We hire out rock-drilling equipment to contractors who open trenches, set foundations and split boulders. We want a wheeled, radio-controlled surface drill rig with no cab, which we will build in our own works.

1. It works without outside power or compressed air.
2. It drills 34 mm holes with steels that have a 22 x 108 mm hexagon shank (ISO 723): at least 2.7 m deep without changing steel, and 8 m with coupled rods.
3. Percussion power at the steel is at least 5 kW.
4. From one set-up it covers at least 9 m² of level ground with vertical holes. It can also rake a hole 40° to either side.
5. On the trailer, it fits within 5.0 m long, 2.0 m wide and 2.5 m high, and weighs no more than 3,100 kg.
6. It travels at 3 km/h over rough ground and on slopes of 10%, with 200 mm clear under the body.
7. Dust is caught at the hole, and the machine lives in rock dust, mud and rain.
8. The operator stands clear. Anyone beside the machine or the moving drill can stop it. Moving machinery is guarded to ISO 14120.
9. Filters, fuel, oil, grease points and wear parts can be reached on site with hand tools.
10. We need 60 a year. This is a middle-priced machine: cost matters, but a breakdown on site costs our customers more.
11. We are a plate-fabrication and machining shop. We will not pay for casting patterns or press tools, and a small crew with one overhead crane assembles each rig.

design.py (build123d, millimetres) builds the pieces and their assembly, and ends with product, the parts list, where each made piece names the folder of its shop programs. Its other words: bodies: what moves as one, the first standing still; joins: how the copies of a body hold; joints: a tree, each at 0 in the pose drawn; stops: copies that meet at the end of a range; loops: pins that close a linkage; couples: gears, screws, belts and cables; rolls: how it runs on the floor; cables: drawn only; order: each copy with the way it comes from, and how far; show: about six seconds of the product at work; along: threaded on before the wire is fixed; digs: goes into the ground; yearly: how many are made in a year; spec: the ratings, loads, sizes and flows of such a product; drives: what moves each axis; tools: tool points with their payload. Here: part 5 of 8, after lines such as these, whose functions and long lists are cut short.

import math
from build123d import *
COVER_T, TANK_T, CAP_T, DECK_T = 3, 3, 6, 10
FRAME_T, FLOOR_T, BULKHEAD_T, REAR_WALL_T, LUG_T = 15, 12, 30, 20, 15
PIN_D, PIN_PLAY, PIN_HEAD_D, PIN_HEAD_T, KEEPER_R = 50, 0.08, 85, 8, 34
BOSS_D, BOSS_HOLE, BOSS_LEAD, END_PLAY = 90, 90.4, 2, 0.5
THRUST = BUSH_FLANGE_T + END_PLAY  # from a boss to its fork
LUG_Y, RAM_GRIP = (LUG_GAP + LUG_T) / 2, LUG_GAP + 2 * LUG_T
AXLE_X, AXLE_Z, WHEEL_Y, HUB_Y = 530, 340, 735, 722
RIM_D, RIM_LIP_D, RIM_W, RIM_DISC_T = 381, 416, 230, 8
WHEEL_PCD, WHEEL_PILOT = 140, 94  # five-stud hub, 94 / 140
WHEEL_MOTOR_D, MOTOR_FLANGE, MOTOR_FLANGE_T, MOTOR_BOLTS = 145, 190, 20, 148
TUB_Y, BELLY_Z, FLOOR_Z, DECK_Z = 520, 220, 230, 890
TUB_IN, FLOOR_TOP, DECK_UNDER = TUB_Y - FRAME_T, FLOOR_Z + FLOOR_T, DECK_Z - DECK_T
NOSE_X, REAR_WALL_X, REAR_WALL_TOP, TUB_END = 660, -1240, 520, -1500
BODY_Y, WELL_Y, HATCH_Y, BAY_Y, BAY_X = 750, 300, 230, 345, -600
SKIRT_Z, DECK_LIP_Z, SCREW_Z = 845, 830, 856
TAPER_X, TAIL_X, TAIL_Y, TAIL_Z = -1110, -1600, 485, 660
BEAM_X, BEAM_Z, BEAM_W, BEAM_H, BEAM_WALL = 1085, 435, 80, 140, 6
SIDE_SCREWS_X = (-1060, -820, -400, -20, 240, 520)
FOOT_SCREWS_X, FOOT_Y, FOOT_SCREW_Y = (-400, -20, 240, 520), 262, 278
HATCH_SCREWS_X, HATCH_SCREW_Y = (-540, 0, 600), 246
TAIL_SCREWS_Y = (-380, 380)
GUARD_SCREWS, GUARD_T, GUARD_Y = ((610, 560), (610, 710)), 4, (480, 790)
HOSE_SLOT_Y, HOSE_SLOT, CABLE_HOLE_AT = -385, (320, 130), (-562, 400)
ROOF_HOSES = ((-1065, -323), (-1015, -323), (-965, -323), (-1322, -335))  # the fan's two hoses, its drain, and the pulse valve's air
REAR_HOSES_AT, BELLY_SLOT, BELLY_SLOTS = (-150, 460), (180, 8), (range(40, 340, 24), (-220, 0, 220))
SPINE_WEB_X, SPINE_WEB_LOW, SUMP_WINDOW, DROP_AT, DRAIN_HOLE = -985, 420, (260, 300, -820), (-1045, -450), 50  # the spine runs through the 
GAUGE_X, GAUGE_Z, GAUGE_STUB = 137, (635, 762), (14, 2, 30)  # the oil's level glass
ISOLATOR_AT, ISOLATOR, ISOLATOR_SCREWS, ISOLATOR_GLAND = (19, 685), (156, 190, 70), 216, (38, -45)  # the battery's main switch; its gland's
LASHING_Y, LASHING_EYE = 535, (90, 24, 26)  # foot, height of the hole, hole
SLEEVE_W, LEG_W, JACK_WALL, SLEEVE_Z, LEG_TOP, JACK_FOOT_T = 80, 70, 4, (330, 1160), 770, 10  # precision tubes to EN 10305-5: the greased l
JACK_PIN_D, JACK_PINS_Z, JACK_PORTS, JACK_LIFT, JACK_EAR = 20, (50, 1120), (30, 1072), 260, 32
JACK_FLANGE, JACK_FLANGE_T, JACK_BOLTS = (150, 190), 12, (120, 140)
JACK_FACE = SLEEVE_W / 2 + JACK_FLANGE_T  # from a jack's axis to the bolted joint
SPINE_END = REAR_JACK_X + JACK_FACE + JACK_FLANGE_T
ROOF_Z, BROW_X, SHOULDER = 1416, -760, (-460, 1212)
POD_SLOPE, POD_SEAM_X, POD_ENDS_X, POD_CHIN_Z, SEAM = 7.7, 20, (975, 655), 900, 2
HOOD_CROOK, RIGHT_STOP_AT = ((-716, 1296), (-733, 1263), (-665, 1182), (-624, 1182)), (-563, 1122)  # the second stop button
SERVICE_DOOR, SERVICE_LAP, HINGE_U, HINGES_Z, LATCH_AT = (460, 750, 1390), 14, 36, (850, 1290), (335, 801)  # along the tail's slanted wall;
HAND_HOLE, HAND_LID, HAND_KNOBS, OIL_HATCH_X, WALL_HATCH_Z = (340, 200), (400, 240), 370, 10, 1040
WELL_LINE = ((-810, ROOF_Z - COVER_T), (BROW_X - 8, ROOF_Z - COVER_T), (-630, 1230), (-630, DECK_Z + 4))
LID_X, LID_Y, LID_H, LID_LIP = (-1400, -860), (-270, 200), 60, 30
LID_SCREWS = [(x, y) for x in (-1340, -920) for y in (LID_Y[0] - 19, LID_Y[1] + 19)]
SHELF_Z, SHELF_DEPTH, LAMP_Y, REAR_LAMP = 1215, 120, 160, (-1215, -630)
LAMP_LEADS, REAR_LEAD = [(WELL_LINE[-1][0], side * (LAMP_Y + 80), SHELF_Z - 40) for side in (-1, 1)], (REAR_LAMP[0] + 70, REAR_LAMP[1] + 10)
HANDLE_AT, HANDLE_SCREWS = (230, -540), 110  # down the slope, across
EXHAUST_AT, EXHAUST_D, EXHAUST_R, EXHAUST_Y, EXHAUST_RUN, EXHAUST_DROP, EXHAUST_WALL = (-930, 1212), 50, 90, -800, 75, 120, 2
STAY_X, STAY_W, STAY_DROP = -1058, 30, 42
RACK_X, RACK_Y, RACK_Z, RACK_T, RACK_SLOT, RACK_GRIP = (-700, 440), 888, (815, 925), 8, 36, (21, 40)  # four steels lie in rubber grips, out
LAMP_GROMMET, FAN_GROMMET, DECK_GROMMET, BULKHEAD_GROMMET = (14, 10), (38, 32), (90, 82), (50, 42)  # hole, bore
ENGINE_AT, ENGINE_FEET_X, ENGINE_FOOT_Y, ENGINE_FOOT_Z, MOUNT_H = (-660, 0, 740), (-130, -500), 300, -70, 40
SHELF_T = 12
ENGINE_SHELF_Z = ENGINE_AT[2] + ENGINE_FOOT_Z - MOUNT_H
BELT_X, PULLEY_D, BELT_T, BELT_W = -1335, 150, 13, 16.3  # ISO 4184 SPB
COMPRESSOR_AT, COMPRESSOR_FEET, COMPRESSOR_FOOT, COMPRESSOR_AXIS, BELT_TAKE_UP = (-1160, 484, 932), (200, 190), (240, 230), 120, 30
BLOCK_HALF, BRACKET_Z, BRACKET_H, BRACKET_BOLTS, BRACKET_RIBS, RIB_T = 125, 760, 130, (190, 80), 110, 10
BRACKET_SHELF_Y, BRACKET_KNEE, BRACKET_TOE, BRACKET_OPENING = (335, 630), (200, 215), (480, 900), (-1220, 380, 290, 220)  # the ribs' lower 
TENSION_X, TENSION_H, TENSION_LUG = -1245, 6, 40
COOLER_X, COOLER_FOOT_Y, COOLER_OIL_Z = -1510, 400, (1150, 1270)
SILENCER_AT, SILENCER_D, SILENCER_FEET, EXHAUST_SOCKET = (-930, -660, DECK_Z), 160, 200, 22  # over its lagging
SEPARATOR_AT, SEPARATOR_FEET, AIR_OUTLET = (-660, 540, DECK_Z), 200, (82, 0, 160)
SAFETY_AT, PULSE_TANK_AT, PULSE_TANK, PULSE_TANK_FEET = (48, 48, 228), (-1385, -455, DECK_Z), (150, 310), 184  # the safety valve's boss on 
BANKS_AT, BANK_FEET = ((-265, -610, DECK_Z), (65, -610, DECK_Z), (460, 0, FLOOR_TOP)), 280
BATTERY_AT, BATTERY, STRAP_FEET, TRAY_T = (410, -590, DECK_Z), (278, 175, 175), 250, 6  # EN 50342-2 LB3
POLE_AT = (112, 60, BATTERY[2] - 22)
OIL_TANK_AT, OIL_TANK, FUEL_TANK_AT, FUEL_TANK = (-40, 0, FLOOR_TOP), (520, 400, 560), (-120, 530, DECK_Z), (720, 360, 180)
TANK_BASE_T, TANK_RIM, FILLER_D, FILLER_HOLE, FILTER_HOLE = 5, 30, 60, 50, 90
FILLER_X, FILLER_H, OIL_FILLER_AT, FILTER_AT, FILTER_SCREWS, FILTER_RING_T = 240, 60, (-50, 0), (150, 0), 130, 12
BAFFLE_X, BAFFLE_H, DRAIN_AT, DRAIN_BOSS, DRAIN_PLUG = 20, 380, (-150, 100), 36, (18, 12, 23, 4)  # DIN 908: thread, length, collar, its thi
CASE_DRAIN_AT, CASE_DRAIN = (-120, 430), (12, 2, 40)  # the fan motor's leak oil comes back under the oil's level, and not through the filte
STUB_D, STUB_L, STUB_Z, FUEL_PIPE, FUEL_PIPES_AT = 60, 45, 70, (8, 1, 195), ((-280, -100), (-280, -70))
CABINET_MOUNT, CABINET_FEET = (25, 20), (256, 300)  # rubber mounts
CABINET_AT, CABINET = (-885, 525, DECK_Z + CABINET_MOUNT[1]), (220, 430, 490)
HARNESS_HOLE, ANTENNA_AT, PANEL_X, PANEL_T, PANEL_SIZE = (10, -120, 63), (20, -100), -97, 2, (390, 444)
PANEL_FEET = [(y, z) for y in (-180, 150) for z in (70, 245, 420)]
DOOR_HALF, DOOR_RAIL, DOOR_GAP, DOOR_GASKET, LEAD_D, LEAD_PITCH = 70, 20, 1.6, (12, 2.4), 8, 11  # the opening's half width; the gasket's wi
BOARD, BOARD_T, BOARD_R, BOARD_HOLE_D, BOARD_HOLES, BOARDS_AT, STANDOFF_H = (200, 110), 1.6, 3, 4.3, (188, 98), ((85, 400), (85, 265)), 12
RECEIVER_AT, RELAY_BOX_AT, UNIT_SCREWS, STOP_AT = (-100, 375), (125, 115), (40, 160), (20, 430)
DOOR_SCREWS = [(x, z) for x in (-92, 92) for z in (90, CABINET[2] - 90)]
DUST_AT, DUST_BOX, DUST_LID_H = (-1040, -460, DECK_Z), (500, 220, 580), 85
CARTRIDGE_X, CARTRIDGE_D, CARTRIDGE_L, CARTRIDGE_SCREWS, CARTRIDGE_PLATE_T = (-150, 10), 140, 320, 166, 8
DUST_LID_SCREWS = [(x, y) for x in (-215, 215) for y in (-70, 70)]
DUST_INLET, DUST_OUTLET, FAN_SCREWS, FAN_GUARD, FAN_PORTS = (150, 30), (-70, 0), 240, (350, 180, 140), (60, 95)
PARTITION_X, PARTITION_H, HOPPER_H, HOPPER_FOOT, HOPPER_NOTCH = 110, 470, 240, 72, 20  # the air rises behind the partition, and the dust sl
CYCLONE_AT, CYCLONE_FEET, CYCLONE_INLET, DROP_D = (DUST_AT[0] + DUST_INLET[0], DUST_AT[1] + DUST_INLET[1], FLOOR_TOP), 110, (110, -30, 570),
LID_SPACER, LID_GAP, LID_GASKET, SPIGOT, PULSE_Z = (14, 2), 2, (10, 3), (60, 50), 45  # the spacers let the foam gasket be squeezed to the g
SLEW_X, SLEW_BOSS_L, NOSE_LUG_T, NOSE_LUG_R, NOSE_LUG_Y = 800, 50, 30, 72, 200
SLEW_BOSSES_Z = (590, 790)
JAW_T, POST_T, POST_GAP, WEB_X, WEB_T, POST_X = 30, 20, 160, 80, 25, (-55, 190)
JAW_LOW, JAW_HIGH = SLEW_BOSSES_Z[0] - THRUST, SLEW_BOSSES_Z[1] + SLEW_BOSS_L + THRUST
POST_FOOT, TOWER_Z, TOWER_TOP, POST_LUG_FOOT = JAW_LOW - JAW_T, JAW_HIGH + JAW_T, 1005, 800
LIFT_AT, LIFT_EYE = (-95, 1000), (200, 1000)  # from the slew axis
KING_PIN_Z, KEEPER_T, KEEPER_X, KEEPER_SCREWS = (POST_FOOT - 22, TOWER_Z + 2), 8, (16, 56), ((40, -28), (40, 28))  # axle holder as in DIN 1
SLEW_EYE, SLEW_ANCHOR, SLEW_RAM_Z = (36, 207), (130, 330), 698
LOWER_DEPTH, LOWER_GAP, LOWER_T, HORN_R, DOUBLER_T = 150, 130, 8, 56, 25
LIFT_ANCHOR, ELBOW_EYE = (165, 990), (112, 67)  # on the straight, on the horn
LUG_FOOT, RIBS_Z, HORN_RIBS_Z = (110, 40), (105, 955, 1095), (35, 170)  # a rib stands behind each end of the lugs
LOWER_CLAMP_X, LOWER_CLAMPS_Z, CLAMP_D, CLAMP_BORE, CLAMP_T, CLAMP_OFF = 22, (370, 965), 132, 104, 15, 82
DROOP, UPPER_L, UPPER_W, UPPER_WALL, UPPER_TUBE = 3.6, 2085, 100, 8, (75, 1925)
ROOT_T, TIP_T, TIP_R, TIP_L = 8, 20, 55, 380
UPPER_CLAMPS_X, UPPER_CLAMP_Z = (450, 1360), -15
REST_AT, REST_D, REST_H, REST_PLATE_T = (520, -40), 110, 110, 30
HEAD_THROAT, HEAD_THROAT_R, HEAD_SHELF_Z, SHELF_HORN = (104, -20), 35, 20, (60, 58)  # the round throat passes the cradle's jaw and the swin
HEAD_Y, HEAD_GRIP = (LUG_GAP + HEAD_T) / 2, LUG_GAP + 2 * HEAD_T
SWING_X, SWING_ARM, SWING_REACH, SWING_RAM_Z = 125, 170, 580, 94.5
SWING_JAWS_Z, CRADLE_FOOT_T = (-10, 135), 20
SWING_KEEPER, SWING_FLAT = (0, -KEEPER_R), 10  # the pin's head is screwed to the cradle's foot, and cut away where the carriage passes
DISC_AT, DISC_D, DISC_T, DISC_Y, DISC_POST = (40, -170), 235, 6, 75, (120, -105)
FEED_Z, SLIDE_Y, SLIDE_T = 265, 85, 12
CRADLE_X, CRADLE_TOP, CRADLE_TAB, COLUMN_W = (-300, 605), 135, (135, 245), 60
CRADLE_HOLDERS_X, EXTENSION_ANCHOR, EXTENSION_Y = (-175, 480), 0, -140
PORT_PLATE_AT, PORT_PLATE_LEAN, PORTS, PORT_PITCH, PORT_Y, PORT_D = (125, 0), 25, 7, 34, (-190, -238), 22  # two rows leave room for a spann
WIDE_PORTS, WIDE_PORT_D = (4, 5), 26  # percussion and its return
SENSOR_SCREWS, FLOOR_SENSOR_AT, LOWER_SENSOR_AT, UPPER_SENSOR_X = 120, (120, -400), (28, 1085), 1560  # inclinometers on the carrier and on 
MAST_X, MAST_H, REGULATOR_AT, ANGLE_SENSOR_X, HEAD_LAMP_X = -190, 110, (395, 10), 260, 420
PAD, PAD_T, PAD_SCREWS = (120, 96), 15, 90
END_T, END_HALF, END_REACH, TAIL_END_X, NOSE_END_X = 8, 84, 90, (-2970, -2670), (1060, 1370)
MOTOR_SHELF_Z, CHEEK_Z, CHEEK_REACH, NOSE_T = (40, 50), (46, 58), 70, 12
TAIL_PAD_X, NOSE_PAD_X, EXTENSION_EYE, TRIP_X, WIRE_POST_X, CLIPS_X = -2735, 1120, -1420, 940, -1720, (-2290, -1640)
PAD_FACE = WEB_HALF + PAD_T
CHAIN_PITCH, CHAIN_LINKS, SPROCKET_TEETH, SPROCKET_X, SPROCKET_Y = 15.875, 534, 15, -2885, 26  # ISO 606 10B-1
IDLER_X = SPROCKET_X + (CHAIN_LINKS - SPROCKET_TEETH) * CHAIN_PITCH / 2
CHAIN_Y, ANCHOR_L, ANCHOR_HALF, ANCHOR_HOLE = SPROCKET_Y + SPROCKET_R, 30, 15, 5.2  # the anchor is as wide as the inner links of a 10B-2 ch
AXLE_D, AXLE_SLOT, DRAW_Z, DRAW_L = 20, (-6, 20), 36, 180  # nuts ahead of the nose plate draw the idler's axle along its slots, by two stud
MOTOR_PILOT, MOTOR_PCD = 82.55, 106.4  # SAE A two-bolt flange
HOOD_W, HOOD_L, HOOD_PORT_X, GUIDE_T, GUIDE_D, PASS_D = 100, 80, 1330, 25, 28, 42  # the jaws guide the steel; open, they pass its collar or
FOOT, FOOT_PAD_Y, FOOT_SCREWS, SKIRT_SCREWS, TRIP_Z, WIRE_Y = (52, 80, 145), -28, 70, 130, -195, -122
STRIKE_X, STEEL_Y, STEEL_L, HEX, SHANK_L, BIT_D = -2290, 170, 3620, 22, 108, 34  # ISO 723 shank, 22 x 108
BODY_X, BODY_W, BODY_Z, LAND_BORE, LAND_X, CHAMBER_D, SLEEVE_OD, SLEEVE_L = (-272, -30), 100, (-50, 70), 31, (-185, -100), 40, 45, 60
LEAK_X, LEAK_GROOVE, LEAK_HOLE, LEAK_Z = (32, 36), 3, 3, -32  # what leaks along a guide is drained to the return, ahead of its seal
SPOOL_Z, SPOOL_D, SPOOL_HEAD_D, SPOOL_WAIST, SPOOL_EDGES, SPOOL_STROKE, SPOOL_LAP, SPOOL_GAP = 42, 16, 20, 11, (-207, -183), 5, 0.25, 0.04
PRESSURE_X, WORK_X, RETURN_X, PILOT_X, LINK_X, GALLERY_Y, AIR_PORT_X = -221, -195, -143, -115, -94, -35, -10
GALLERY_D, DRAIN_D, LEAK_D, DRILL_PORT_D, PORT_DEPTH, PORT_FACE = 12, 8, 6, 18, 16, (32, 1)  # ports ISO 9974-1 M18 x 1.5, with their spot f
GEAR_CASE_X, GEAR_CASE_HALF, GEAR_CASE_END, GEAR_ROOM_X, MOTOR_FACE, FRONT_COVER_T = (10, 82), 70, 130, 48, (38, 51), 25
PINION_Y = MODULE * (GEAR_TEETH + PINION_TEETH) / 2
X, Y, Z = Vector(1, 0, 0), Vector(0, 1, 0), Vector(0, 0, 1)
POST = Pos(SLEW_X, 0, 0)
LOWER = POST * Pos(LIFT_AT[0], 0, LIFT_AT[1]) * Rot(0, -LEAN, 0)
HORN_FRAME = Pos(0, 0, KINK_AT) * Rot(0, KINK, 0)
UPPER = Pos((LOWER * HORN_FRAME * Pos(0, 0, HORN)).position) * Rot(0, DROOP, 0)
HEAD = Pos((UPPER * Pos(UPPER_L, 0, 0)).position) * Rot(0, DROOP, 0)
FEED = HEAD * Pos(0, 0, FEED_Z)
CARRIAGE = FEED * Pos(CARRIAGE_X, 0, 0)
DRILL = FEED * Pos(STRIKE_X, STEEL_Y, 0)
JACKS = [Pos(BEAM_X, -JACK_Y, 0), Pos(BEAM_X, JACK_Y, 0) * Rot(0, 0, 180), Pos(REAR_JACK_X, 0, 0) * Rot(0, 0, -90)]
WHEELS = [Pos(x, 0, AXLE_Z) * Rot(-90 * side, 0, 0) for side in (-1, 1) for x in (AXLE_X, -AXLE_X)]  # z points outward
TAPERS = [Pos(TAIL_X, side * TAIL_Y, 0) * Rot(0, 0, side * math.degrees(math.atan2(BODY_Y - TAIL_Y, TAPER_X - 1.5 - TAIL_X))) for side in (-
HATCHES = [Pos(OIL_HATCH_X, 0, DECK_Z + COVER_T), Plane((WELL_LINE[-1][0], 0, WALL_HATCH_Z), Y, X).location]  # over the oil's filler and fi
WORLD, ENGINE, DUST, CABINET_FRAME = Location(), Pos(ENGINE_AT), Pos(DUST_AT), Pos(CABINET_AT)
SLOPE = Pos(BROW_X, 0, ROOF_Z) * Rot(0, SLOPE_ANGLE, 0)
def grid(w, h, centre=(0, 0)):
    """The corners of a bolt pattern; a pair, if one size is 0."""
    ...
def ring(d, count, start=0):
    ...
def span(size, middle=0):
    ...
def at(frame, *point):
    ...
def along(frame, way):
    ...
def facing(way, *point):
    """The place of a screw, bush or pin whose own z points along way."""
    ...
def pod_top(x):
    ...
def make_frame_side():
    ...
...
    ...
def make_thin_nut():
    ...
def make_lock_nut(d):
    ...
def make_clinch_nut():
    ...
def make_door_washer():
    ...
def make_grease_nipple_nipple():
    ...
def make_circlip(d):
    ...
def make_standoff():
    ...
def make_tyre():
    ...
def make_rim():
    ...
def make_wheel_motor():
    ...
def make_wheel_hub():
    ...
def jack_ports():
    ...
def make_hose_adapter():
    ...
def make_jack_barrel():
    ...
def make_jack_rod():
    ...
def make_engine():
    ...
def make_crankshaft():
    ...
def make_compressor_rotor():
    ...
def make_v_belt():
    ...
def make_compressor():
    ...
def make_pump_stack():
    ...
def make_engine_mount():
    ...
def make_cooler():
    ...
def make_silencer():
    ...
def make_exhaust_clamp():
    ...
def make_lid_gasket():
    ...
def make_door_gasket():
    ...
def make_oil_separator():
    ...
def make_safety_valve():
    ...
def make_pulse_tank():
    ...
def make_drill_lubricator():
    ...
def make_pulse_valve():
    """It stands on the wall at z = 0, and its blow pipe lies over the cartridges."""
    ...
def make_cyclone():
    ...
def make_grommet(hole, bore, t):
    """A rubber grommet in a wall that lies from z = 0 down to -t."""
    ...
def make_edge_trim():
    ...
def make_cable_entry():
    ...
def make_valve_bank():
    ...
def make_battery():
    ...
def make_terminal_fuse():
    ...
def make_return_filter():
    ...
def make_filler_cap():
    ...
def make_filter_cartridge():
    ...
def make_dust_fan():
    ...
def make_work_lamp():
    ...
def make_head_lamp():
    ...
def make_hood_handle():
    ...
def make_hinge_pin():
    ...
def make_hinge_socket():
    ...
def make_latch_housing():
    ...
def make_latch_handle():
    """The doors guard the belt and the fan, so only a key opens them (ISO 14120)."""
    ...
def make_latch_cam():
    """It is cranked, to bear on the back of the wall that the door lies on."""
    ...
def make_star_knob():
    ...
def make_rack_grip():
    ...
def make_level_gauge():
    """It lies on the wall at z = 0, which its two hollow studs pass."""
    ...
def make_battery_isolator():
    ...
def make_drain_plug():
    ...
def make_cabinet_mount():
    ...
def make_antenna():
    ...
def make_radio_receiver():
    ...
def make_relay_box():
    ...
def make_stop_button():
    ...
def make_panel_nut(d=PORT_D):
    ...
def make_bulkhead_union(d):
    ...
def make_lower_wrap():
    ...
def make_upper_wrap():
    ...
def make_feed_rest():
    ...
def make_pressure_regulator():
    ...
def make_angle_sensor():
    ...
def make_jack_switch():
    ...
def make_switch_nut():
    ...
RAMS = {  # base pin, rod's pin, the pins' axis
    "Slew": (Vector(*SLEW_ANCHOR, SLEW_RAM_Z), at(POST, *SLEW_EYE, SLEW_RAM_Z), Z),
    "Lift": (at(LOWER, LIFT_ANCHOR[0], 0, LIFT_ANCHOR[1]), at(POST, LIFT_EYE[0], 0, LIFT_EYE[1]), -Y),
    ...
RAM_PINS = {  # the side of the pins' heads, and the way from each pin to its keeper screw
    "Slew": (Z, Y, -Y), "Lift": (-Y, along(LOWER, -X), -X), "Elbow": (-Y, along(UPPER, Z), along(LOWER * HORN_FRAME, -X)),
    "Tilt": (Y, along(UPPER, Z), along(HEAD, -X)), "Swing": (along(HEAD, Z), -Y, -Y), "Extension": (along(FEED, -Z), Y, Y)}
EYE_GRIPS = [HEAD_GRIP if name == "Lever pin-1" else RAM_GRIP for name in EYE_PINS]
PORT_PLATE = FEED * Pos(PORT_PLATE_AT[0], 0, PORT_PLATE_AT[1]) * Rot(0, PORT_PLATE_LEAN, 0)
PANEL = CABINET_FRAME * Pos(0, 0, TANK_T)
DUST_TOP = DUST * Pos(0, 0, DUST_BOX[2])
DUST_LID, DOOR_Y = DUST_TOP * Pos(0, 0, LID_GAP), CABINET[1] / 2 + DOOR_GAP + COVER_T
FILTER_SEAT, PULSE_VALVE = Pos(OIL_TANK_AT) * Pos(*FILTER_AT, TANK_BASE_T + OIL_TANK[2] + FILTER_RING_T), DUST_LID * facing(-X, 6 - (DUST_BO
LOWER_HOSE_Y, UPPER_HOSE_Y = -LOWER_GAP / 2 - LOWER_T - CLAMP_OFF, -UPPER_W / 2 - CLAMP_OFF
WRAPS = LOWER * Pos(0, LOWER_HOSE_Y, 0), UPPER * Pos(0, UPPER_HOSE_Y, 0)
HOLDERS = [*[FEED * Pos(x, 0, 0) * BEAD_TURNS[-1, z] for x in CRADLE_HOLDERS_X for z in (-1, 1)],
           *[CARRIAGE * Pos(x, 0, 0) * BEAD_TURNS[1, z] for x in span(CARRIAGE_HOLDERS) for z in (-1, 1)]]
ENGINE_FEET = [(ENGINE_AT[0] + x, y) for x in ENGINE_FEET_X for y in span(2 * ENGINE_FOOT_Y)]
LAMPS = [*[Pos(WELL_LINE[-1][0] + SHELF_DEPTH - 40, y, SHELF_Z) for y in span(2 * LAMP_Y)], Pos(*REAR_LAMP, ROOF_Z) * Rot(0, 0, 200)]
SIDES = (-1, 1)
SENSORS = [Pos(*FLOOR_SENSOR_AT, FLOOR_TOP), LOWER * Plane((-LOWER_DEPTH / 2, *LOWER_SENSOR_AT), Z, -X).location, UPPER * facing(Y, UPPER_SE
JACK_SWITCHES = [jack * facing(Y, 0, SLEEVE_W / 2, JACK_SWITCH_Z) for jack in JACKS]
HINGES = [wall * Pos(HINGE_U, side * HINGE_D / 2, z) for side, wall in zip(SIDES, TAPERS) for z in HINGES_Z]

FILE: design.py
LATCHES = [wall * Plane((LATCH_AT[0], side * COVER_T, LATCH_AT[1]), -Z, side * Y).location for side, wall in zip(SIDES, TAPERS)]


def ram_place(name, end):
    base, eye, axis = RAMS[name]
    return Plane(RAMS[name][end], x_dir=eye - base, z_dir=(eye - base).cross(axis)).location


def ram_pins(*grips):
    """Under the head of each cylinder's pin, or of those with that grip."""
    eyes = [Plane(point, x_dir=keeper.cross(way), z_dir=way).location for name, (way, *keepers) in RAM_PINS.items() for point, keeper in zip(RAMS[name], keepers)]
    return [eye * Pos(0, 0, grip / 2) for eye, grip in zip(eyes, EYE_GRIPS) if grip in grips or not grips]


def on_elbow(side, y):
    """On the elbow's axis, with x down the horn."""
    return Plane(at(UPPER, 0, side * y, 0), x_dir=along(LOWER * HORN_FRAME, -Z), z_dir=side * Y).location


def on_top(frame, z, places):
    """Screws that go down into a level face."""
    return [frame * Pos(x, y, z) for x, y in places]


def on_side(frame, y, side, places):
    return [frame * facing(side * Y, x, y, z) for x, z in places]


def on_end(frame, x, side, places):
    return [frame * facing(side * X, x, y, z) for y, z in places]


def bush_places():
    slew = [POST * facing(-Z, 0, 0, SLEW_BOSSES_Z[0]), POST * Pos(0, 0, SLEW_BOSSES_Z[1] + SLEW_BOSS_L)]
    level = [frame * facing(side * Y, 0, side * (gap / 2 - THRUST), 0) for frame, gap in ((LOWER, POST_GAP), (UPPER, LOWER_GAP), (HEAD, UPPER_W)) for side in SIDES]
    return [*slew, *level, *[HEAD * facing(-side * Z, SWING_X, 0, z + side * THRUST) for side, z in zip((1, -1), SWING_JAWS_Z)]]


def deck_bolts():
    units = [*grid(0, 2 * COOLER_FOOT_Y, (COOLER_X, 0)), *grid(SILENCER_FEET, 0, SILENCER_AT), *grid(0, SEPARATOR_FEET, SEPARATOR_AT), *grid(BANK_FEET, 0, BANKS_AT[0]), *grid(BANK_FEET, 0, BANKS_AT[1])]
    return [*on_top(WORLD, FLOOR_TOP + 10, [*grid(BANK_FEET, 0, BANKS_AT[2]), *grid(CYCLONE_FEET, 0, CYCLONE_AT)]), *on_top(WORLD, DECK_Z + 10, units),
            *on_top(WORLD, DECK_Z + TRAY_T + COVER_T, grid(0, STRAP_FEET, BATTERY_AT)), *on_top(WORLD, DECK_Z + 10, grid(0, PULSE_TANK_FEET, PULSE_TANK_AT))]


def tank_bolts():
    return [*on_top(WORLD, FLOOR_TOP + TANK_BASE_T, tank_screws(OIL_TANK, OIL_TANK_AT)), *on_top(WORLD, DECK_Z + TANK_BASE_T, [*tank_screws(FUEL_TANK, FUEL_TANK_AT), *tank_screws(DUST_BOX, DUST_AT)])]


def cover_screws():
    return [*on_top(WORLD, DECK_Z + GUARD_T, [(x, side * y) for side in SIDES for x, y in GUARD_SCREWS]),
            *on_top(WORLD, DECK_Z + COVER_T, [*[(x, side * FOOT_SCREW_Y) for side in SIDES for x in FOOT_SCREWS_X], *[(x, side * HATCH_SCREW_Y) for side in SIDES for x in HATCH_SCREWS_X]]),
            *[place for side in SIDES for place in on_side(WORLD, side * BODY_Y, side, [(x, SCREW_Z) for x in SIDE_SCREWS_X])],
            *on_end(WORLD, TAIL_X, -1, [(y, SCREW_Z) for y in TAIL_SCREWS_Y])]


def clinched():
    """The outer face of thin sheet, wherever a screw goes into a nut pressed in behind it."""
    return [*on_top(DUST_LID, DUST_LID_H, grid(FAN_SCREWS, 0)), *on_top(WORLD, ROOF_Z, LID_SCREWS), *on_top(SLOPE, 0, grid(HANDLE_SCREWS, 0, HANDLE_AT)),
            *on_side(WORLD, -BODY_Y, -1, [(STAY_X, EXHAUST_AT[1] - STAY_DROP)]), *on_side(PANEL, CABINET[1] / 2, 1, DOOR_SCREWS)]


def small_screws():
    return [*on_top(FILTER_SEAT, 5, grid(0, FILTER_SCREWS)), *on_top(DUST_TOP, 3, [place for x in CARTRIDGE_X for place in grid(0, CARTRIDGE_SCREWS, (x, 0))]),
            *[place * Pos(0, 0, COVER_T) for place in clinched()[:-len(DOOR_SCREWS)]], *on_side(PANEL, DOOR_Y, 1, DOOR_SCREWS),
            *on_top(FEED, CRADLE_TOP + 3, grid(SENSOR_SCREWS, 0, (ANGLE_SENSOR_X, -SLIDE_Y / 2))), *on_side(FEED, -PAD_FACE - END_T - 4, -1, grid(PAD_SCREWS, 0, (TRIP_X, TRIP_Z + 45))),
            *[place for sensor in SENSORS for place in on_top(sensor, 3, grid(SENSOR_SCREWS, 0))]]


def behind(bolts, grip):
    """The nuts of through bolts."""
    return [bolt * facing(-Z, 0, 0, -grip) for bolt in bolts]


if __name__ == "__main__":
    crosswise = Rot(90, 0, 0)
    along_x = Plane((0, 0, 0), Y, X).location
    pins = [POST * facing(-Y, LIFT_AT[0], -POST_GAP / 2 - POST_T, LIFT_AT[1]), on_elbow(-1, LOWER_GAP / 2 + LOWER_T + DOUBLER_T), UPPER * facing(-Y, UPPER_L, -UPPER_W / 2 - TIP_T, 0)]
    motor_bolts = [place for wheel in WHEELS for place in on_top(wheel, TUB_Y + MOTOR_FLANGE_T, grid(MOTOR_BOLTS, MOTOR_BOLTS))]
    compressor_bolts = on_top(WORLD, COMPRESSOR_AT[2] + 10, grid(*COMPRESSOR_FEET, COMPRESSOR_AT))
    tension = Pos(TENSION_X, 0, COMPRESSOR_AT[2] + TENSION_H)
    jack_pins = [[jack * facing(X, width / 2, 0, z) for jack in JACKS] for width, z in ((SLEEVE_W, JACK_PINS_Z[1]), (LEG_W, JACK_PINS_Z[0]))]
    jack_ends = [[jack * Plane((0, 0, z), -Z, Y).location for jack in JACKS] for z in reversed(JACK_PINS_Z)]
    jack_bolts = [place for jack in JACKS for place in on_side(jack, SLEEVE_W / 2, -1, grid(*JACK_BOLTS, (0, BEAM_Z)))]
    swing_pin = HEAD * Pos(SWING_X, 0, SWING_JAWS_Z[1] + CRADLE_FOOT_T)
    nipples = [*[pin * facing(-way * Z, 0, 0, mouth) for pin, name in zip((POST, *pins, swing_pin), ("King", "Boom", "Boom", "Tilt", "Swing")) for mouth, way, _ in GREASE_WAYS[f"{name} pin"]],
               DRILL * Pos((GEAR_ROOM_X + GEAR_CASE_X[1]) / 2, 0, GEAR_CASE_HALF)]
    oil_tank, fuel_tank = Pos(OIL_TANK_AT) * Pos(0, 0, TANK_BASE_T), Pos(FUEL_TANK_AT) * Pos(0, 0, TANK_BASE_T)
    necks = [oil_tank * Pos(*OIL_FILLER_AT, OIL_TANK[2]), fuel_tank * Pos(FILLER_X, 0, FUEL_TANK[2])]
    on_panel = lambda height, places: [PANEL * Plane((PANEL_X + height, y, z), Y, X).location for y, z in places]
    knobs = [place for hatch in HATCHES for place in on_top(hatch, 0, grid(HAND_KNOBS, 0))]
    gauge, isolator = facing(-Y, GAUGE_X, -TUB_Y, sum(GAUGE_Z) / 2), facing(-Y, ISOLATOR_AT[0], -TUB_Y, ISOLATOR_AT[1])
    hopper_sides = [DUST * Plane((0, side * SPIGOT[0] / 2, TANK_BASE_T + TANK_T), X, X.cross(Vector(0, side * HOPPER_RISE.Y, HOPPER_RISE.Z))).location * Pos(0, 0, side * TANK_T / 2) for side in SIDES]
    antenna = PANEL * Pos(*ANTENNA_AT, CABINET[2] + TANK_T)
    stop_buttons = [PANEL * facing(Y, STOP_AT[0], DOOR_Y, STOP_AT[1]), facing(-Y, RIGHT_STOP_AT[0], -BODY_Y, RIGHT_STOP_AT[1])]
    pod_ends = [Pos(x, side * (BODY_Y + WELL_Y) / 2, pod_top(x)) * Rot(0, POD_SLOPE, 0) * Pos(-6, 0, -pod_end_height(x)) for side, x in zip(SIDES, POD_ENDS_X)]
    sleeves = [DRILL * facing(side * X, x - side * SLEEVE_L, 0, 0) for side, x in zip(SIDES, BODY_X)]
    spool_plugs = [DRILL * facing(side * X, x, 0, SPOOL_Z) for side, x in zip(SIDES, BODY_X)]
    expanders = [*on_top(DRILL, BODY_Z[1], [(WORK_X, 0), (PILOT_X, 0), (LINK_X, GALLERY_Y)]), DRILL * facing(-Y, LINK_X, -BODY_W / 2, 0),
                 *[DRILL * facing(side * X, x, y, z) for side, x in zip(SIDES, BODY_X) for y, z in ((GALLERY_Y, SPOOL_Z), (0, LEAK_Z))], *[DRILL * facing(-Z, x, 0, BODY_Z[0]) for x in leak_ways()]]
    accumulators = on_side(DRILL, BODY_W / 2 - PORT_FACE[1], 1, [(x, SPOOL_Z) for x in (PRESSURE_X, RETURN_X)])
    feed_motor, idler = FEED * Pos(SPROCKET_X, SPROCKET_Y, MOTOR_SHELF_Z[1]), FEED * Pos(IDLER_X, SPROCKET_Y, 0)

    nose_face, head_back = NOSE_END_X[1] + NOSE_T, NOSE_END_X[1] - HOOD_L
    rotation_motor = DRILL * Plane((MOTOR_FACE[0], PINION_Y, 0), Z, -X).location
    unions = [on_end(PORT_PLATE, CAP_T / 2, 1, [place for k, place in enumerate(port_places()) if (k in WIDE_PORTS) == wide]) for wide in (False, True)]
    draw_places = grid(0, 2 * DRAW_Z, (SPROCKET_Y, 0))
    chain_link = CARRIAGE * Pos(0, CHAIN_Y, 0)
    sleeve_pin, leg_pin, bush, ram_pin, holder, liner = make_sleeve_pin(), make_leg_pin(), make_pivot_bush(), make_cylinder_pin(), make_slide_holder(), make_slide_liner()
    tyre, rim, wheel_motor, hub, bank, frame_side = make_tyre(), make_rim(), make_wheel_motor(), make_wheel_hub(), make_valve_bank(), make_frame_side()

    def copies(piece, places):
        return [place * piece for place in places]

    def pair(piece, frame, y):
        return [frame * Pos(0, side * y, 0) * piece for side in SIDES]

    assembly = Compound(children=[
        Pos(0, 0, FLOOR_Z) * make_floor_plate(),  # Floor plate-1
        *pair(frame_side, WORLD, TUB_Y - FRAME_T / 2),  # Frame side
        Pos(NOSE_X, 0, 0) * make_front_bulkhead(),  # Front bulkhead-1
        Pos(REAR_WALL_X, 0, 0) * make_rear_bulkhead(),  # Rear bulkhead-1
        Pos(SPINE_WEB_X, 0, 0) * make_spine_web(),  # Spine web-1
        *copies(make_engine_shelf(), [Pos(x, y, ENGINE_SHELF_Z) * Rot(0, 0, 180 * (y < 0)) for x, y in ENGINE_FEET]),  # Engine shelf
        *copies(make_shelf_gusset(), [Pos(x, y, ENGINE_SHELF_Z - SHELF_T) * Rot(0, 0, 180 * (y < 0)) for x, y in ENGINE_FEET]),  # Shelf gusset
        *copies(make_slew_anchor_lug(), [Pos(*SLEW_ANCHOR, SLEW_RAM_Z + side * LUG_Y) * crosswise for side in SIDES]),  # Slew anchor lug
        *copies(make_nose_lug(), [POST * Pos(0, 0, z + SLEW_BOSS_L / 2) for z in SLEW_BOSSES_Z]),  # Nose lug
        *copies(make_slew_boss(), [POST * Pos(0, 0, z + SLEW_BOSS_L / 2) for z in SLEW_BOSSES_Z]),  # Slew boss
        Pos(BEAM_X, 0, BEAM_Z) * make_cross_beam(),  # Cross beam-1
        *pair(make_lashing_eye(), Pos(BEAM_X, 0, BEAM_Z + BEAM_H / 2), LASHING_Y),  # Lashing eye
        Pos(SPINE_END, 0, BEAM_Z) * make_spine(),  # Spine-1
        *copies(make_jack_flange(), [jack * Pos(0, y, BEAM_Z) for y in (JACK_FACE, SLEEVE_W / 2) for jack in JACKS]),  # Jack flange
        Pos(0, 0, 0) * make_right_deck(),  # Right deck-1
        Pos(0, 0, 0) * make_left_deck(),  # Left deck-1
        Pos(TAIL_X + COVER_T, 0, 0) * make_tail_bar(),  # Tail bar-1
        *copies(make_rod_rack(), [Pos(x, 0, 0) for x in RACK_X]),  # Rod rack
        *copies(make_rack_grip(), [Pos(x, RACK_Y, RACK_Z[0]) for x in RACK_X]),  # Rack grip
        gauge * make_level_gauge(),  # Level gauge-1
        *copies(make_thin_nut(), behind(on_top(gauge, 0, grid(0, GAUGE_Z[1] - GAUGE_Z[0])), FRAME_T)),  # Gauge nut
        isolator * make_battery_isolator(),  # Battery isolator-1
        *copies(make_button_screw(8, 12), on_top(isolator, 3, grid(0, ISOLATOR_SCREWS))),  # Isolator screw
        BELLY * make_belly_guard(),  # Belly guard-1
        facing(-X, REAR_WALL_X, *REAR_HOSES_AT) * make_grommet(*BULKHEAD_GROMMET, REAR_WALL_T),  # Bulkhead grommet-1
        *copies(make_edge_trim(), [Pos(x, HOSE_SLOT_Y, DECK_Z) for x, _, _ in BANKS_AT[:2]]),  # Edge trim
        *pair(make_mudguard(), WORLD, sum(GUARD_Y) / 2),  # Mudguard
        *pair(make_mudguard_skirt(), WORLD, GUARD_Y[1] + GUARD_T / 2),  # Mudguard skirt
        *copies(bush, bush_places()),  # Pivot bush

        *copies(wheel_motor, [wheel * Pos(0, 0, TUB_Y) for wheel in WHEELS]),  # Wheel motor
        *copies(hub, [wheel * Pos(0, 0, HUB_Y) for wheel in WHEELS]),  # Wheel hub
        *copies(make_hex_bolt(16, 55), motor_bolts),  # Wheel motor bolt
        *copies(make_lock_nut(16), behind(motor_bolts, MOTOR_FLANGE_T + FRAME_T)),  # Wheel motor nut
        *copies(rim, [wheel * Pos(0, 0, WHEEL_Y) for wheel in WHEELS]),  # Rim
        *copies(tyre, [wheel * Pos(0, 0, WHEEL_Y) for wheel in WHEELS]),  # Tyre
        *copies(make_hex_bolt(16, 30), [place for wheel in WHEELS for place in on_top(wheel, HUB_Y + RIM_DISC_T, ring(WHEEL_PCD, 5, 18))]),  # Wheel bolt

        *copies(make_jack_sleeve(), JACKS),  # Jack sleeve
        *copies(make_jack_cap(), [jack * Pos(0, 0, SLEEVE_Z[1]) for jack in JACKS]),  # Jack cap
        *copies(make_jack_leg(), JACKS),  # Jack leg
        *copies(make_jack_foot(), JACKS),  # Jack foot
        *copies(make_jack_barrel(), jack_ends[0]),  # Jack barrel
        *copies(make_jack_rod(), jack_ends[1]),  # Jack rod
        *copies(make_hose_adapter(), [barrel * Pos(place) for barrel in jack_ends[0] for place in jack_ports()]),  # Hose adapter
        *copies(make_jack_switch(), JACK_SWITCHES),  # Jack switch
        *copies(make_switch_nut(), JACK_SWITCHES),  # Switch nut
        *copies(sleeve_pin, jack_pins[0]),  # Sleeve pin
        *copies(leg_pin, jack_pins[1]),  # Leg pin
        *copies(make_circlip(JACK_PIN_D), [pin * Pos(0, 0, -grip - END_PLAY - 0.05) for row, grip in zip(jack_pins, (SLEEVE_W, LEG_W)) for pin in row]),  # Jack circlip
        *copies(make_hex_bolt(12, 40), jack_bolts),  # Jack bolt
        *copies(make_lock_nut(12), behind(jack_bolts, 2 * JACK_FLANGE_T)),  # Jack nut

        *copies(make_engine_mount(), on_top(WORLD, ENGINE_SHELF_Z, ENGINE_FEET)),  # Engine mount
        ENGINE * make_engine(),  # Engine-1
        Pos(BELT_X, *ENGINE_AT[1:]) * along_x * make_crankshaft(),  # Crankshaft-1
        *copies(make_hex_bolt(12, 30), on_top(WORLD, ENGINE_SHELF_Z + MOUNT_H + 14, ENGINE_FEET)),  # Engine bolt
        ENGINE * along_x * make_pump_stack(),  # Pump stack-1
        *copies(make_socket_screw(10, 30), on_end(ENGINE, 15, 1, grid(MOTOR_PCD, 0))),  # Pump screw
        Pos(COMPRESSOR_AT[0], BLOCK_HALF, BRACKET_Z) * make_compressor_flange(),  # Compressor flange-1
        *copies(make_compressor_rib(), [Pos(x, 0, 0) for x in span(BRACKET_RIBS, COMPRESSOR_AT[0])]),  # Compressor rib
        BRACKET_WEB * make_compressor_web(),  # Compressor web-1
        Pos(COMPRESSOR_AT[0], 0, COMPRESSOR_AT[2]) * make_compressor_shelf(),  # Compressor shelf-1
        tension * Pos(0, BRACKET_SHELF_Y[0], 0) * make_tension_lug(),  # Tension lug-1
        tension * facing(-Y, 0, COMPRESSOR_AT[1] - COMPRESSOR_FOOT[1] / 2 - 90, 0) * make_hex_bolt(10, 90),  # Tension screw-1
        tension * facing(-Y, 0, BRACKET_SHELF_Y[0] - LUG_T, 0) * make_lock_nut(10),  # Tension nut-1
        *copies(make_hex_bolt(12, 30), on_side(WORLD, BLOCK_HALF + SHELF_T, 1, bracket_bolts())),  # Bracket bolt
        Pos(COMPRESSOR_AT) * make_compressor(),  # Compressor-1
        Pos(BELT_X, COMPRESSOR_AT[1], COMPRESSOR_AT[2] + COMPRESSOR_AXIS) * along_x * make_compressor_rotor(),  # Compressor rotor-1
        *copies(make_hex_bolt(10, 35), compressor_bolts),  # Compressor bolt
        *copies(make_lock_nut(10), behind(compressor_bolts, 10 + SHELF_T)),  # Compressor nut
        Pos(BELT_X, 0, 0) * make_v_belt(),  # V-belt-1
        Pos(COOLER_X, 0, DECK_Z) * make_cooler(),  # Cooler-1
        Pos(SILENCER_AT) * make_silencer(),  # Silencer-1
        Pos(0, 0, 0) * make_tail_pipe(),  # Tail pipe-1
        Pos(STAY_X, 0, EXHAUST_AT[1]) * make_pipe_stay(),  # Pipe stay-1
        Pos(SILENCER_AT[0], SILENCER_AT[1] - EXHAUST_SOCKET, EXHAUST_AT[1]) * make_exhaust_clamp(),  # Exhaust clamp-1
        Pos(SEPARATOR_AT) * make_oil_separator(),  # Oil separator-1
        Pos(SEPARATOR_AT) * Pos(AIR_OUTLET) * make_drill_lubricator(),  # Drill lubricator-1
        Pos(SEPARATOR_AT) * Pos(SAFETY_AT) * make_safety_valve(),  # Safety valve-1
        Pos(PULSE_TANK_AT) * make_pulse_tank(),  # Pulse tank-1
        Pos(*CABLE_HOLE_AT, DECK_Z) * make_grommet(*DECK_GROMMET, DECK_T),  # Deck grommet-1
        *copies(bank, [Pos(place) for place in BANKS_AT]),  # Valve bank
        Pos(BATTERY_AT) * make_battery(),  # Battery-1
        Pos(BATTERY_AT) * Pos(-POLE_AT[0], *POLE_AT[1:]) * make_terminal_fuse(),  # Terminal fuse-1
        Pos(BATTERY_AT) * make_battery_tray(),  # Battery tray-1
        Pos(BATTERY_AT) * Pos(0, 0, TRAY_T) * make_battery_strap(),  # Battery strap-1
        *copies(make_hex_bolt(10, 20), deck_bolts()),  # Deck bolt
        *copies(make_hex_bolt(10, 16), tank_bolts()),  # Tank bolt

        Pos(OIL_TANK_AT) * make_oil_tank_base(),  # Oil tank base-1
        oil_tank * make_oil_tank_shell(),  # Oil tank shell-1
        oil_tank * Pos(0, OIL_TANK[1] / 2, 0) * make_oil_tank_side(),  # Oil tank side-1
        oil_tank * Pos(6 - OIL_TANK[0] / 2, 0, 0) * make_oil_tank_end(),  # Oil tank end-1
        oil_tank * Pos(OIL_TANK[0] / 2 - 6, 0, 0) * make_oil_tank_front(),  # Oil tank front-1
        oil_tank * Pos(BAFFLE_X, 0, 0) * make_tank_baffle(),  # Tank baffle-1
        oil_tank * facing(-X, 6 - (OIL_TANK[0] + TANK_T) / 2, 0, STUB_Z) * make_tank_stub(),  # Tank stub-1
        oil_tank * facing(-X, 6 - (OIL_TANK[0] - TANK_T) / 2, *CASE_DRAIN_AT) * make_drain_stub(),  # Drain stub-1
        *copies(make_gauge_stub(), [oil_tank * facing(-Y, Vector(tap) + Y * TANK_T) for tap in gauge_taps()]),  # Gauge stub
        Pos(OIL_TANK_AT) * Pos(*DRAIN_AT, -DRAIN_PLUG[1]) * make_drain_boss(),  # Drain boss-1
        Pos(OIL_TANK_AT) * facing(-Z, *DRAIN_AT, -DRAIN_PLUG[1]) * make_drain_plug(),  # Drain plug-1
        FILTER_SEAT * Pos(0, 0, -FILTER_RING_T) * make_filter_ring(),  # Filter ring-1
        FILTER_SEAT * Rot(0, 0, 90) * make_return_filter(),  # Return filter-1
        Pos(FUEL_TANK_AT) * make_fuel_tank_base(),  # Fuel tank base-1
        fuel_tank * make_fuel_tank_shell(),  # Fuel tank shell-1
        *copies(make_fuel_tank_end(), [fuel_tank * Pos(x, 0, 0) for x in span(FUEL_TANK[0] - 12)]),  # Fuel tank end
        *copies(make_fuel_pipe(), on_top(fuel_tank, 15, FUEL_PIPES_AT)),  # Fuel pipe
        *copies(make_filler_neck(), necks),  # Filler neck
        *copies(make_filler_cap(), [neck * Pos(0, 0, FILLER_H) for neck in necks]),  # Filler cap

        Pos(CYCLONE_AT) * make_cyclone(),  # Cyclone-1
        DUST * make_dust_box_base(),  # Dust box base-1
        *copies(make_dust_spigot(), on_top(DUST, -SPIGOT[1], (DUST_INLET, DUST_OUTLET))),  # Dust spigot
        DUST * Pos(0, 0, TANK_BASE_T) * make_dust_box_shell(),  # Dust box shell-1
        DUST * Pos(0, DUST_BOX[1] / 2, TANK_BASE_T) * make_dust_box_back(),  # Dust box back-1
        DUST * Pos(PARTITION_X, 0, TANK_BASE_T) * make_dust_partition(),  # Dust partition-1
        DUST * Pos(0, 0, TANK_BASE_T) * make_hopper(),  # Hopper-1
        *copies(make_hopper_side(), hopper_sides),  # Hopper side
        DUST_TOP * make_cartridge_plate(),  # Cartridge plate-1
        *copies(make_filter_cartridge(), [DUST_TOP * Pos(x, 0, 0) * Rot(0, 0, 90) for x in CARTRIDGE_X]),  # Filter cartridge
        DUST_TOP * make_lid_gasket(),  # Lid gasket-1
        DUST_LID * make_dust_lid(),  # Dust lid-1
        DUST_LID * Pos(DUST_BOX[0] / 2 - 6, 0, 0) * make_dust_lid_end(),  # Dust lid end-1
        DUST_LID * Pos(6 - DUST_BOX[0] / 2, 0, 0) * make_pulse_lid_end(),  # Pulse lid end-1
        PULSE_VALVE * make_pulse_valve(),  # Pulse valve-1
        behind([PULSE_VALVE], TANK_T)[0] * make_panel_nut(),  # Pulse valve nut-1
        *copies(make_lid_spacer(), on_top(DUST_TOP, 0, DUST_LID_SCREWS)),  # Lid spacer
        DUST_LID * Pos(0, 0, DUST_LID_H) * make_dust_fan(),  # Dust fan-1
        DUST_LID * Pos(0, 0, DUST_LID_H) * make_fan_guard(),  # Fan guard-1
        *copies(make_hex_bolt(8, 100), on_top(DUST_LID, DUST_LID_H + COVER_T, DUST_LID_SCREWS)),  # Dust lid bolt

        *copies(make_cabinet_mount(), on_top(WORLD, DECK_Z, grid(*CABINET_FEET, CABINET_AT))),  # Cabinet mount
        CABINET_FRAME * make_cabinet_floor(),  # Cabinet floor-1
        *copies(make_hex_bolt(8, 12), on_top(PANEL, 0, grid(*CABINET_FEET))),  # Cabinet bolt
        PANEL * make_cabinet_side(),  # Cabinet side-1
        PANEL * make_panel_wall(),  # Panel wall-1
        PANEL * Pos(0, 0, CABINET[2]) * make_cabinet_roof(),  # Cabinet roof-1
        antenna * make_antenna(),  # Antenna-1
        behind([antenna], TANK_T)[0] * make_panel_nut(),  # Antenna nut-1
        *copies(make_door_rail(), [PANEL * Pos(0, CABINET[1] / 2, z) for z in span(CABINET[2] - DOOR_RAIL, CABINET[2] / 2)]),  # Door rail
        PANEL * make_mounting_panel(),  # Mounting panel-1
        PANEL * Pos(*HARNESS_HOLE[:2], 0) * make_cable_entry(),  # Cable entry-1
        *copies(make_standoff(), [*on_panel(0, board_screws() + unit_screws()), *on_end(PANEL, PANEL_X + PANEL_T, -1, PANEL_FEET)]),  # Standoff
        *copies(make_button_screw(4, 10), on_end(PANEL, -CABINET[0] / 2, -1, PANEL_FEET)),  # Wall screw
        *copies(make_valve_driver_board(), on_panel(STANDOFF_H, BOARDS_AT)),  # Valve driver board
        on_panel(STANDOFF_H, [RECEIVER_AT])[0] * make_radio_receiver(),  # Radio receiver-1
        on_panel(STANDOFF_H, [RELAY_BOX_AT])[0] * make_relay_box(),  # Relay box-1
        *copies(make_socket_screw(4, 8), [*on_panel(STANDOFF_H + BOARD_T, board_screws()), *on_panel(STANDOFF_H + 2, unit_screws())]),  # Panel screw
        PANEL * Plane((0, CABINET[1] / 2, CABINET[2] / 2), X, Y).location * make_door_gasket(),  # Door gasket-1
        *copies(make_door_washer(), on_side(PANEL, CABINET[1] / 2, 1, DOOR_SCREWS)),  # Door washer
        PANEL * Pos(0, DOOR_Y - COVER_T, 0) * make_cabinet_door(),  # Cabinet door-1
        *copies(make_stop_button(), stop_buttons),  # Stop button
        *copies(make_panel_nut(), behind(stop_buttons, COVER_T)),  # Stop button nut

        Pos(0, COVER_T / 2 - BODY_Y, 0) * make_hood_side(),  # Hood side-1
        Pos(0, BODY_Y - COVER_T / 2, 0) * make_left_hood_side(),  # Left hood side-1
        Pos(0, 0, 0) * make_tail_panel(),  # Tail panel-1
        *copies(make_service_door(), [wall * Pos(0, side * COVER_T / 2, 0) for side, wall in zip(SIDES, TAPERS)]),  # Service door
        *copies(make_hinge_pin(), [hinge * Rot(0, 0, 180 * (hinge.position.Y < 0)) for hinge in HINGES]),  # Hinge pin
        *copies(make_hinge_socket(), HINGES),  # Hinge socket
        *copies(make_latch_housing(), LATCHES),  # Latch housing
        *copies(make_latch_handle(), LATCHES),  # Latch handle
        *copies(make_latch_cam(), LATCHES),  # Latch cam
        *copies(make_panel_nut(), behind(LATCHES, COVER_T)),  # Latch nut
        Pos(0, 0, 0) * make_roof(),  # Roof-1
        Pos(0, 0, 0) * make_well_wall(),  # Well wall-1
        Pos(0, -WELL_Y - COVER_T / 2, 0) * make_right_cheek(),  # Right cheek-1
        Pos(0, WELL_Y + COVER_T / 2, 0) * make_left_cheek(),  # Left cheek-1
        Pos(WELL_LINE[-1][0], 0, SHELF_Z) * make_lamp_shelf(),  # Lamp shelf-1
        Pos(0, 0, ROOF_Z) * make_engine_lid(),  # Engine lid-1
        *copies(make_engine_lid_end(), [Pos(x, sum(LID_Y) / 2, ROOF_Z) for x in (LID_X[0] + 6, LID_X[1] - 6)]),  # Engine lid end
        SLOPE * Pos(*HANDLE_AT, 0) * make_hood_handle(),  # Hood handle-1
        *copies(make_work_lamp(), LAMPS),  # Work lamp
        *copies(make_lock_nut(8), [*behind(LAMPS[:2], CAP_T), *behind(LAMPS[2:], COVER_T)]),  # Lamp nut
        *copies(make_grommet(*LAMP_GROMMET, COVER_T), [*[facing(X, lead) for lead in LAMP_LEADS], Pos(*REAR_LEAD, ROOF_Z)]),  # Lamp grommet
        *copies(make_grommet(*FAN_GROMMET, COVER_T), on_top(WORLD, ROOF_Z, ROOF_HOSES)),  # Fan grommet
        Pos(0, 0, 0) * make_valve_cover(),  # Valve cover-1
        Pos(0, 0, 0) * make_right_pod(),  # Right pod-1
        Pos(0, 0, 0) * make_left_pod(),  # Left pod-1
        pod_ends[0] * make_right_pod_end(),  # Right pod end-1
        pod_ends[1] * make_left_pod_end(),  # Left pod end-1
        Pos(0, 0, DECK_Z) * make_well_floor(),  # Well floor-1
        *copies(make_hatch_lid(), HATCHES),  # Hatch lid
        *copies(make_clinch_nut(), behind(knobs, COVER_T)),  # Hatch nut
        *copies(make_star_knob(), [knob * Pos(0, 0, COVER_T) for knob in knobs]),  # Star knob
        *copies(make_button_screw(8, 12), cover_screws()),  # Cover screw
        *copies(make_clinch_nut(), behind(clinched(), COVER_T)),  # Clinch nut
        *copies(make_button_screw(6, 12), small_screws()),  # Small screw

        *copies(make_post_jaw(), [POST * Pos(0, 0, z) for z in (JAW_LOW - JAW_T / 2, JAW_HIGH + JAW_T / 2)]),  # Post jaw
        POST * Pos(WEB_X, 0, 0) * make_post_web(),  # Post web-1
        *copies(make_slew_arm(), [POST * Pos(0, 0, SLEW_RAM_Z + side * LUG_Y) for side in SIDES]),  # Slew arm
        *pair(make_post_side(), POST, (POST_GAP + POST_T) / 2),  # Post side
        *pair(make_post_lug(), POST, LUG_Y),  # Post lug
        POST * make_king_pin(),  # King pin-1
        POST * Pos(0, 0, POST_FOOT) * make_keeper_plate(),  # Keeper plate-1
        *copies(make_boom_pin(), pins[:2]),  # Boom pin
        pins[2] * make_tilt_pin(),  # Tilt pin-1
        *copies(make_socket_screw(8, 20), [*[POST * facing(-Z, x, y, POST_FOOT - KEEPER_T) for x, y in KEEPER_SCREWS], *[pin * Pos(KEEPER_R, 0, PIN_HEAD_T) for pin in pins], swing_pin * Pos(*SWING_KEEPER, PIN_HEAD_T)]),  # Keeper screw
        *copies(make_grease_nipple_nipple(), nipples),  # Grease nipple

        *pair(make_lower_boom_side(), LOWER, (LOWER_GAP + LOWER_T) / 2),  # Lower boom side
        LOWER * make_lower_boom_front(),  # Lower boom front-1
        LOWER * make_lower_boom_back(),  # Lower boom back-1
        *copies(make_boom_rib(), [*[LOWER * Pos(0, 0, z) for z in RIBS_Z], *[LOWER * HORN_FRAME * Pos(0, 0, z) for z in HORN_RIBS_Z]]),  # Boom rib
        LOWER * crosswise * make_lift_boss(),  # Lift boss-1
        *copies(make_elbow_doubler(), [on_elbow(side, LOWER_GAP / 2 + LOWER_T) for side in SIDES]),  # Elbow doubler
        *pair(make_lift_lug(), LOWER * Pos(LIFT_ANCHOR[0], 0, LIFT_ANCHOR[1]) * Rot(0, 90, 0), LUG_Y),  # Lift lug
        *pair(make_elbow_lug(), LOWER * HORN_FRAME * Pos(ELBOW_EYE[0], 0, ELBOW_EYE[1]) * Rot(0, 90, 0), LUG_Y),  # Elbow lug
        *copies(make_hose_clamp(), [*[LOWER * Pos(LOWER_CLAMP_X, LOWER_HOSE_Y, z) * Rot(0, 0, 180) for z in LOWER_CLAMPS_Z], *[UPPER * Plane((x, UPPER_HOSE_Y, UPPER_CLAMP_Z), Z, X).location for x in UPPER_CLAMPS_X]]),  # Hose clamp
        WRAPS[0] * make_lower_wrap(),  # Lower wrap-1
        WRAPS[1] * make_upper_wrap(),  # Upper wrap-1

        UPPER * make_upper_boom_tube(),  # Upper boom tube-1
        *copies(make_boom_cap(), [UPPER * Pos(x, 0, 0) for x in (UPPER_TUBE[0] - CAP_T, UPPER_TUBE[1])]),  # Boom cap
        *pair(make_root_cheek(), UPPER, (UPPER_W + ROOT_T) / 2),  # Root cheek
        UPPER * crosswise * make_elbow_boss(),  # Elbow boss-1
        *pair(make_tip_cheek(), UPPER * Pos(UPPER_L, 0, 0), (UPPER_W + TIP_T) / 2),  # Tip cheek
        *pair(make_twin_lug(), UPPER, LUG_Y),  # Twin lug
        UPPER * Pos(*REST_AT, UPPER_W / 2) * make_rest_plate(),  # Rest plate-1
        UPPER * Pos(*REST_AT, UPPER_W / 2 + REST_PLATE_T) * make_feed_rest(),  # Feed rest-1

        *pair(make_head_side(), HEAD, HEAD_Y),  # Head side
        HEAD * crosswise * make_tilt_boss(),  # Tilt boss-1
        HEAD * Pos(SWING_X, 0, HEAD_SHELF_Z) * make_head_shelf(),  # Head shelf-1
        *copies(make_swing_arm(), [HEAD * Pos(SWING_X, 0, SWING_RAM_Z + side * LUG_Y) for side in SIDES]),  # Swing arm
        HEAD * Pos(SWING_X, 0, sum(SWING_JAWS_Z) / 2) * make_swing_boss(),  # Swing boss-1
        HEAD * facing(Y, DISC_POST[0], HEAD_GRIP / 2, DISC_POST[1]) * make_shield_post(),  # Shield post-1
        HEAD * Pos(0, DISC_Y, 0) * make_hose_shield(),  # Hose shield-1

        FEED * Pos(0, -SLIDE_Y, 0) * make_cradle_side(),  # Cradle side-1
        FEED * Pos(0, -SLIDE_Y - SLIDE_T, 0) * make_cradle_rim(),  # Cradle rim-1
        HEAD * Pos(0, 0, SWING_JAWS_Z[1]) * make_cradle_foot(),  # Cradle foot-1
        HEAD * Pos(0, 0, SWING_JAWS_Z[0]) * make_cradle_jaw(),  # Cradle jaw-1
        HEAD * Pos(CRADLE_TAB[1] - COLUMN_W / 2, COLUMN_W / 2 - SLIDE_Y, 0) * make_cradle_column(),  # Cradle column-1
        FEED * Pos(0, 0, CRADLE_TOP) * make_cradle_top(),  # Cradle top-1
        HEAD * Pos(SWING_X - SWING_REACH, 55, 0) * make_swing_post(),  # Swing post-1
        *copies(make_swing_lug(), [HEAD * Pos(SWING_X - SWING_REACH, SWING_ARM, SWING_RAM_Z + side * LUG_Y) * Rot(-90, 0, 0) for side in SIDES]),  # Swing lug
        *copies(make_extension_lug(), [FEED * Pos(EXTENSION_ANCHOR, EXTENSION_Y, side * LUG_Y) * crosswise for side in SIDES]),  # Extension lug
        PORT_PLATE * make_port_plate(),  # Port plate-1
        FEED * Pos(MAST_X, -SLIDE_Y / 2, CRADLE_TOP + MAST_H) * crosswise * make_hose_mast(),  # Hose mast-1
        swing_pin * make_swing_pin(),  # Swing pin-1
        HEAD * Pos(SWING_X, 0, SWING_JAWS_Z[0] - CRADLE_FOOT_T - END_PLAY - 0.05) * make_circlip(PIN_D),  # Swing circlip-1
        *copies(make_bulkhead_union(PORT_D), unions[0]),  # Bulkhead union
        *copies(make_panel_nut(), behind(unions[0], CAP_T)),  # Union nut
        *copies(make_bulkhead_union(WIDE_PORT_D), unions[1]),  # Wide union
        *copies(make_panel_nut(WIDE_PORT_D), behind(unions[1], CAP_T)),  # Wide union nut
        FEED * facing(-Y, REGULATOR_AT[0], -SLIDE_Y - SLIDE_T, REGULATOR_AT[1]) * make_pressure_regulator(),  # Pressure regulator-1
        *copies(make_socket_screw(8, 55), on_side(FEED, -SLIDE_Y - SLIDE_T - 45, -1, grid(0, 60, REGULATOR_AT))),  # Regulator screw
        *copies(make_angle_sensor(), [FEED * Pos(ANGLE_SENSOR_X, -SLIDE_Y / 2, CRADLE_TOP), *SENSORS]),  # Angle sensor
        FEED * Pos(HEAD_LAMP_X + 60, -SLIDE_Y - SLIDE_T, -75) * make_head_lamp(),  # Head lamp-1
        *copies(make_socket_screw(8, 16), [*on_side(FEED, -SLIDE_Y - SLIDE_T - 5, -1, [(HEAD_LAMP_X + 60, -75)]), *on_end(FEED, nose_face + 4, 1, grid(0, SKIRT_SCREWS, (STEEL_Y, 0)))]),  # Short screw
        *copies(holder, HOLDERS),  # Slide holder
        *copies(liner, HOLDERS),  # Slide liner
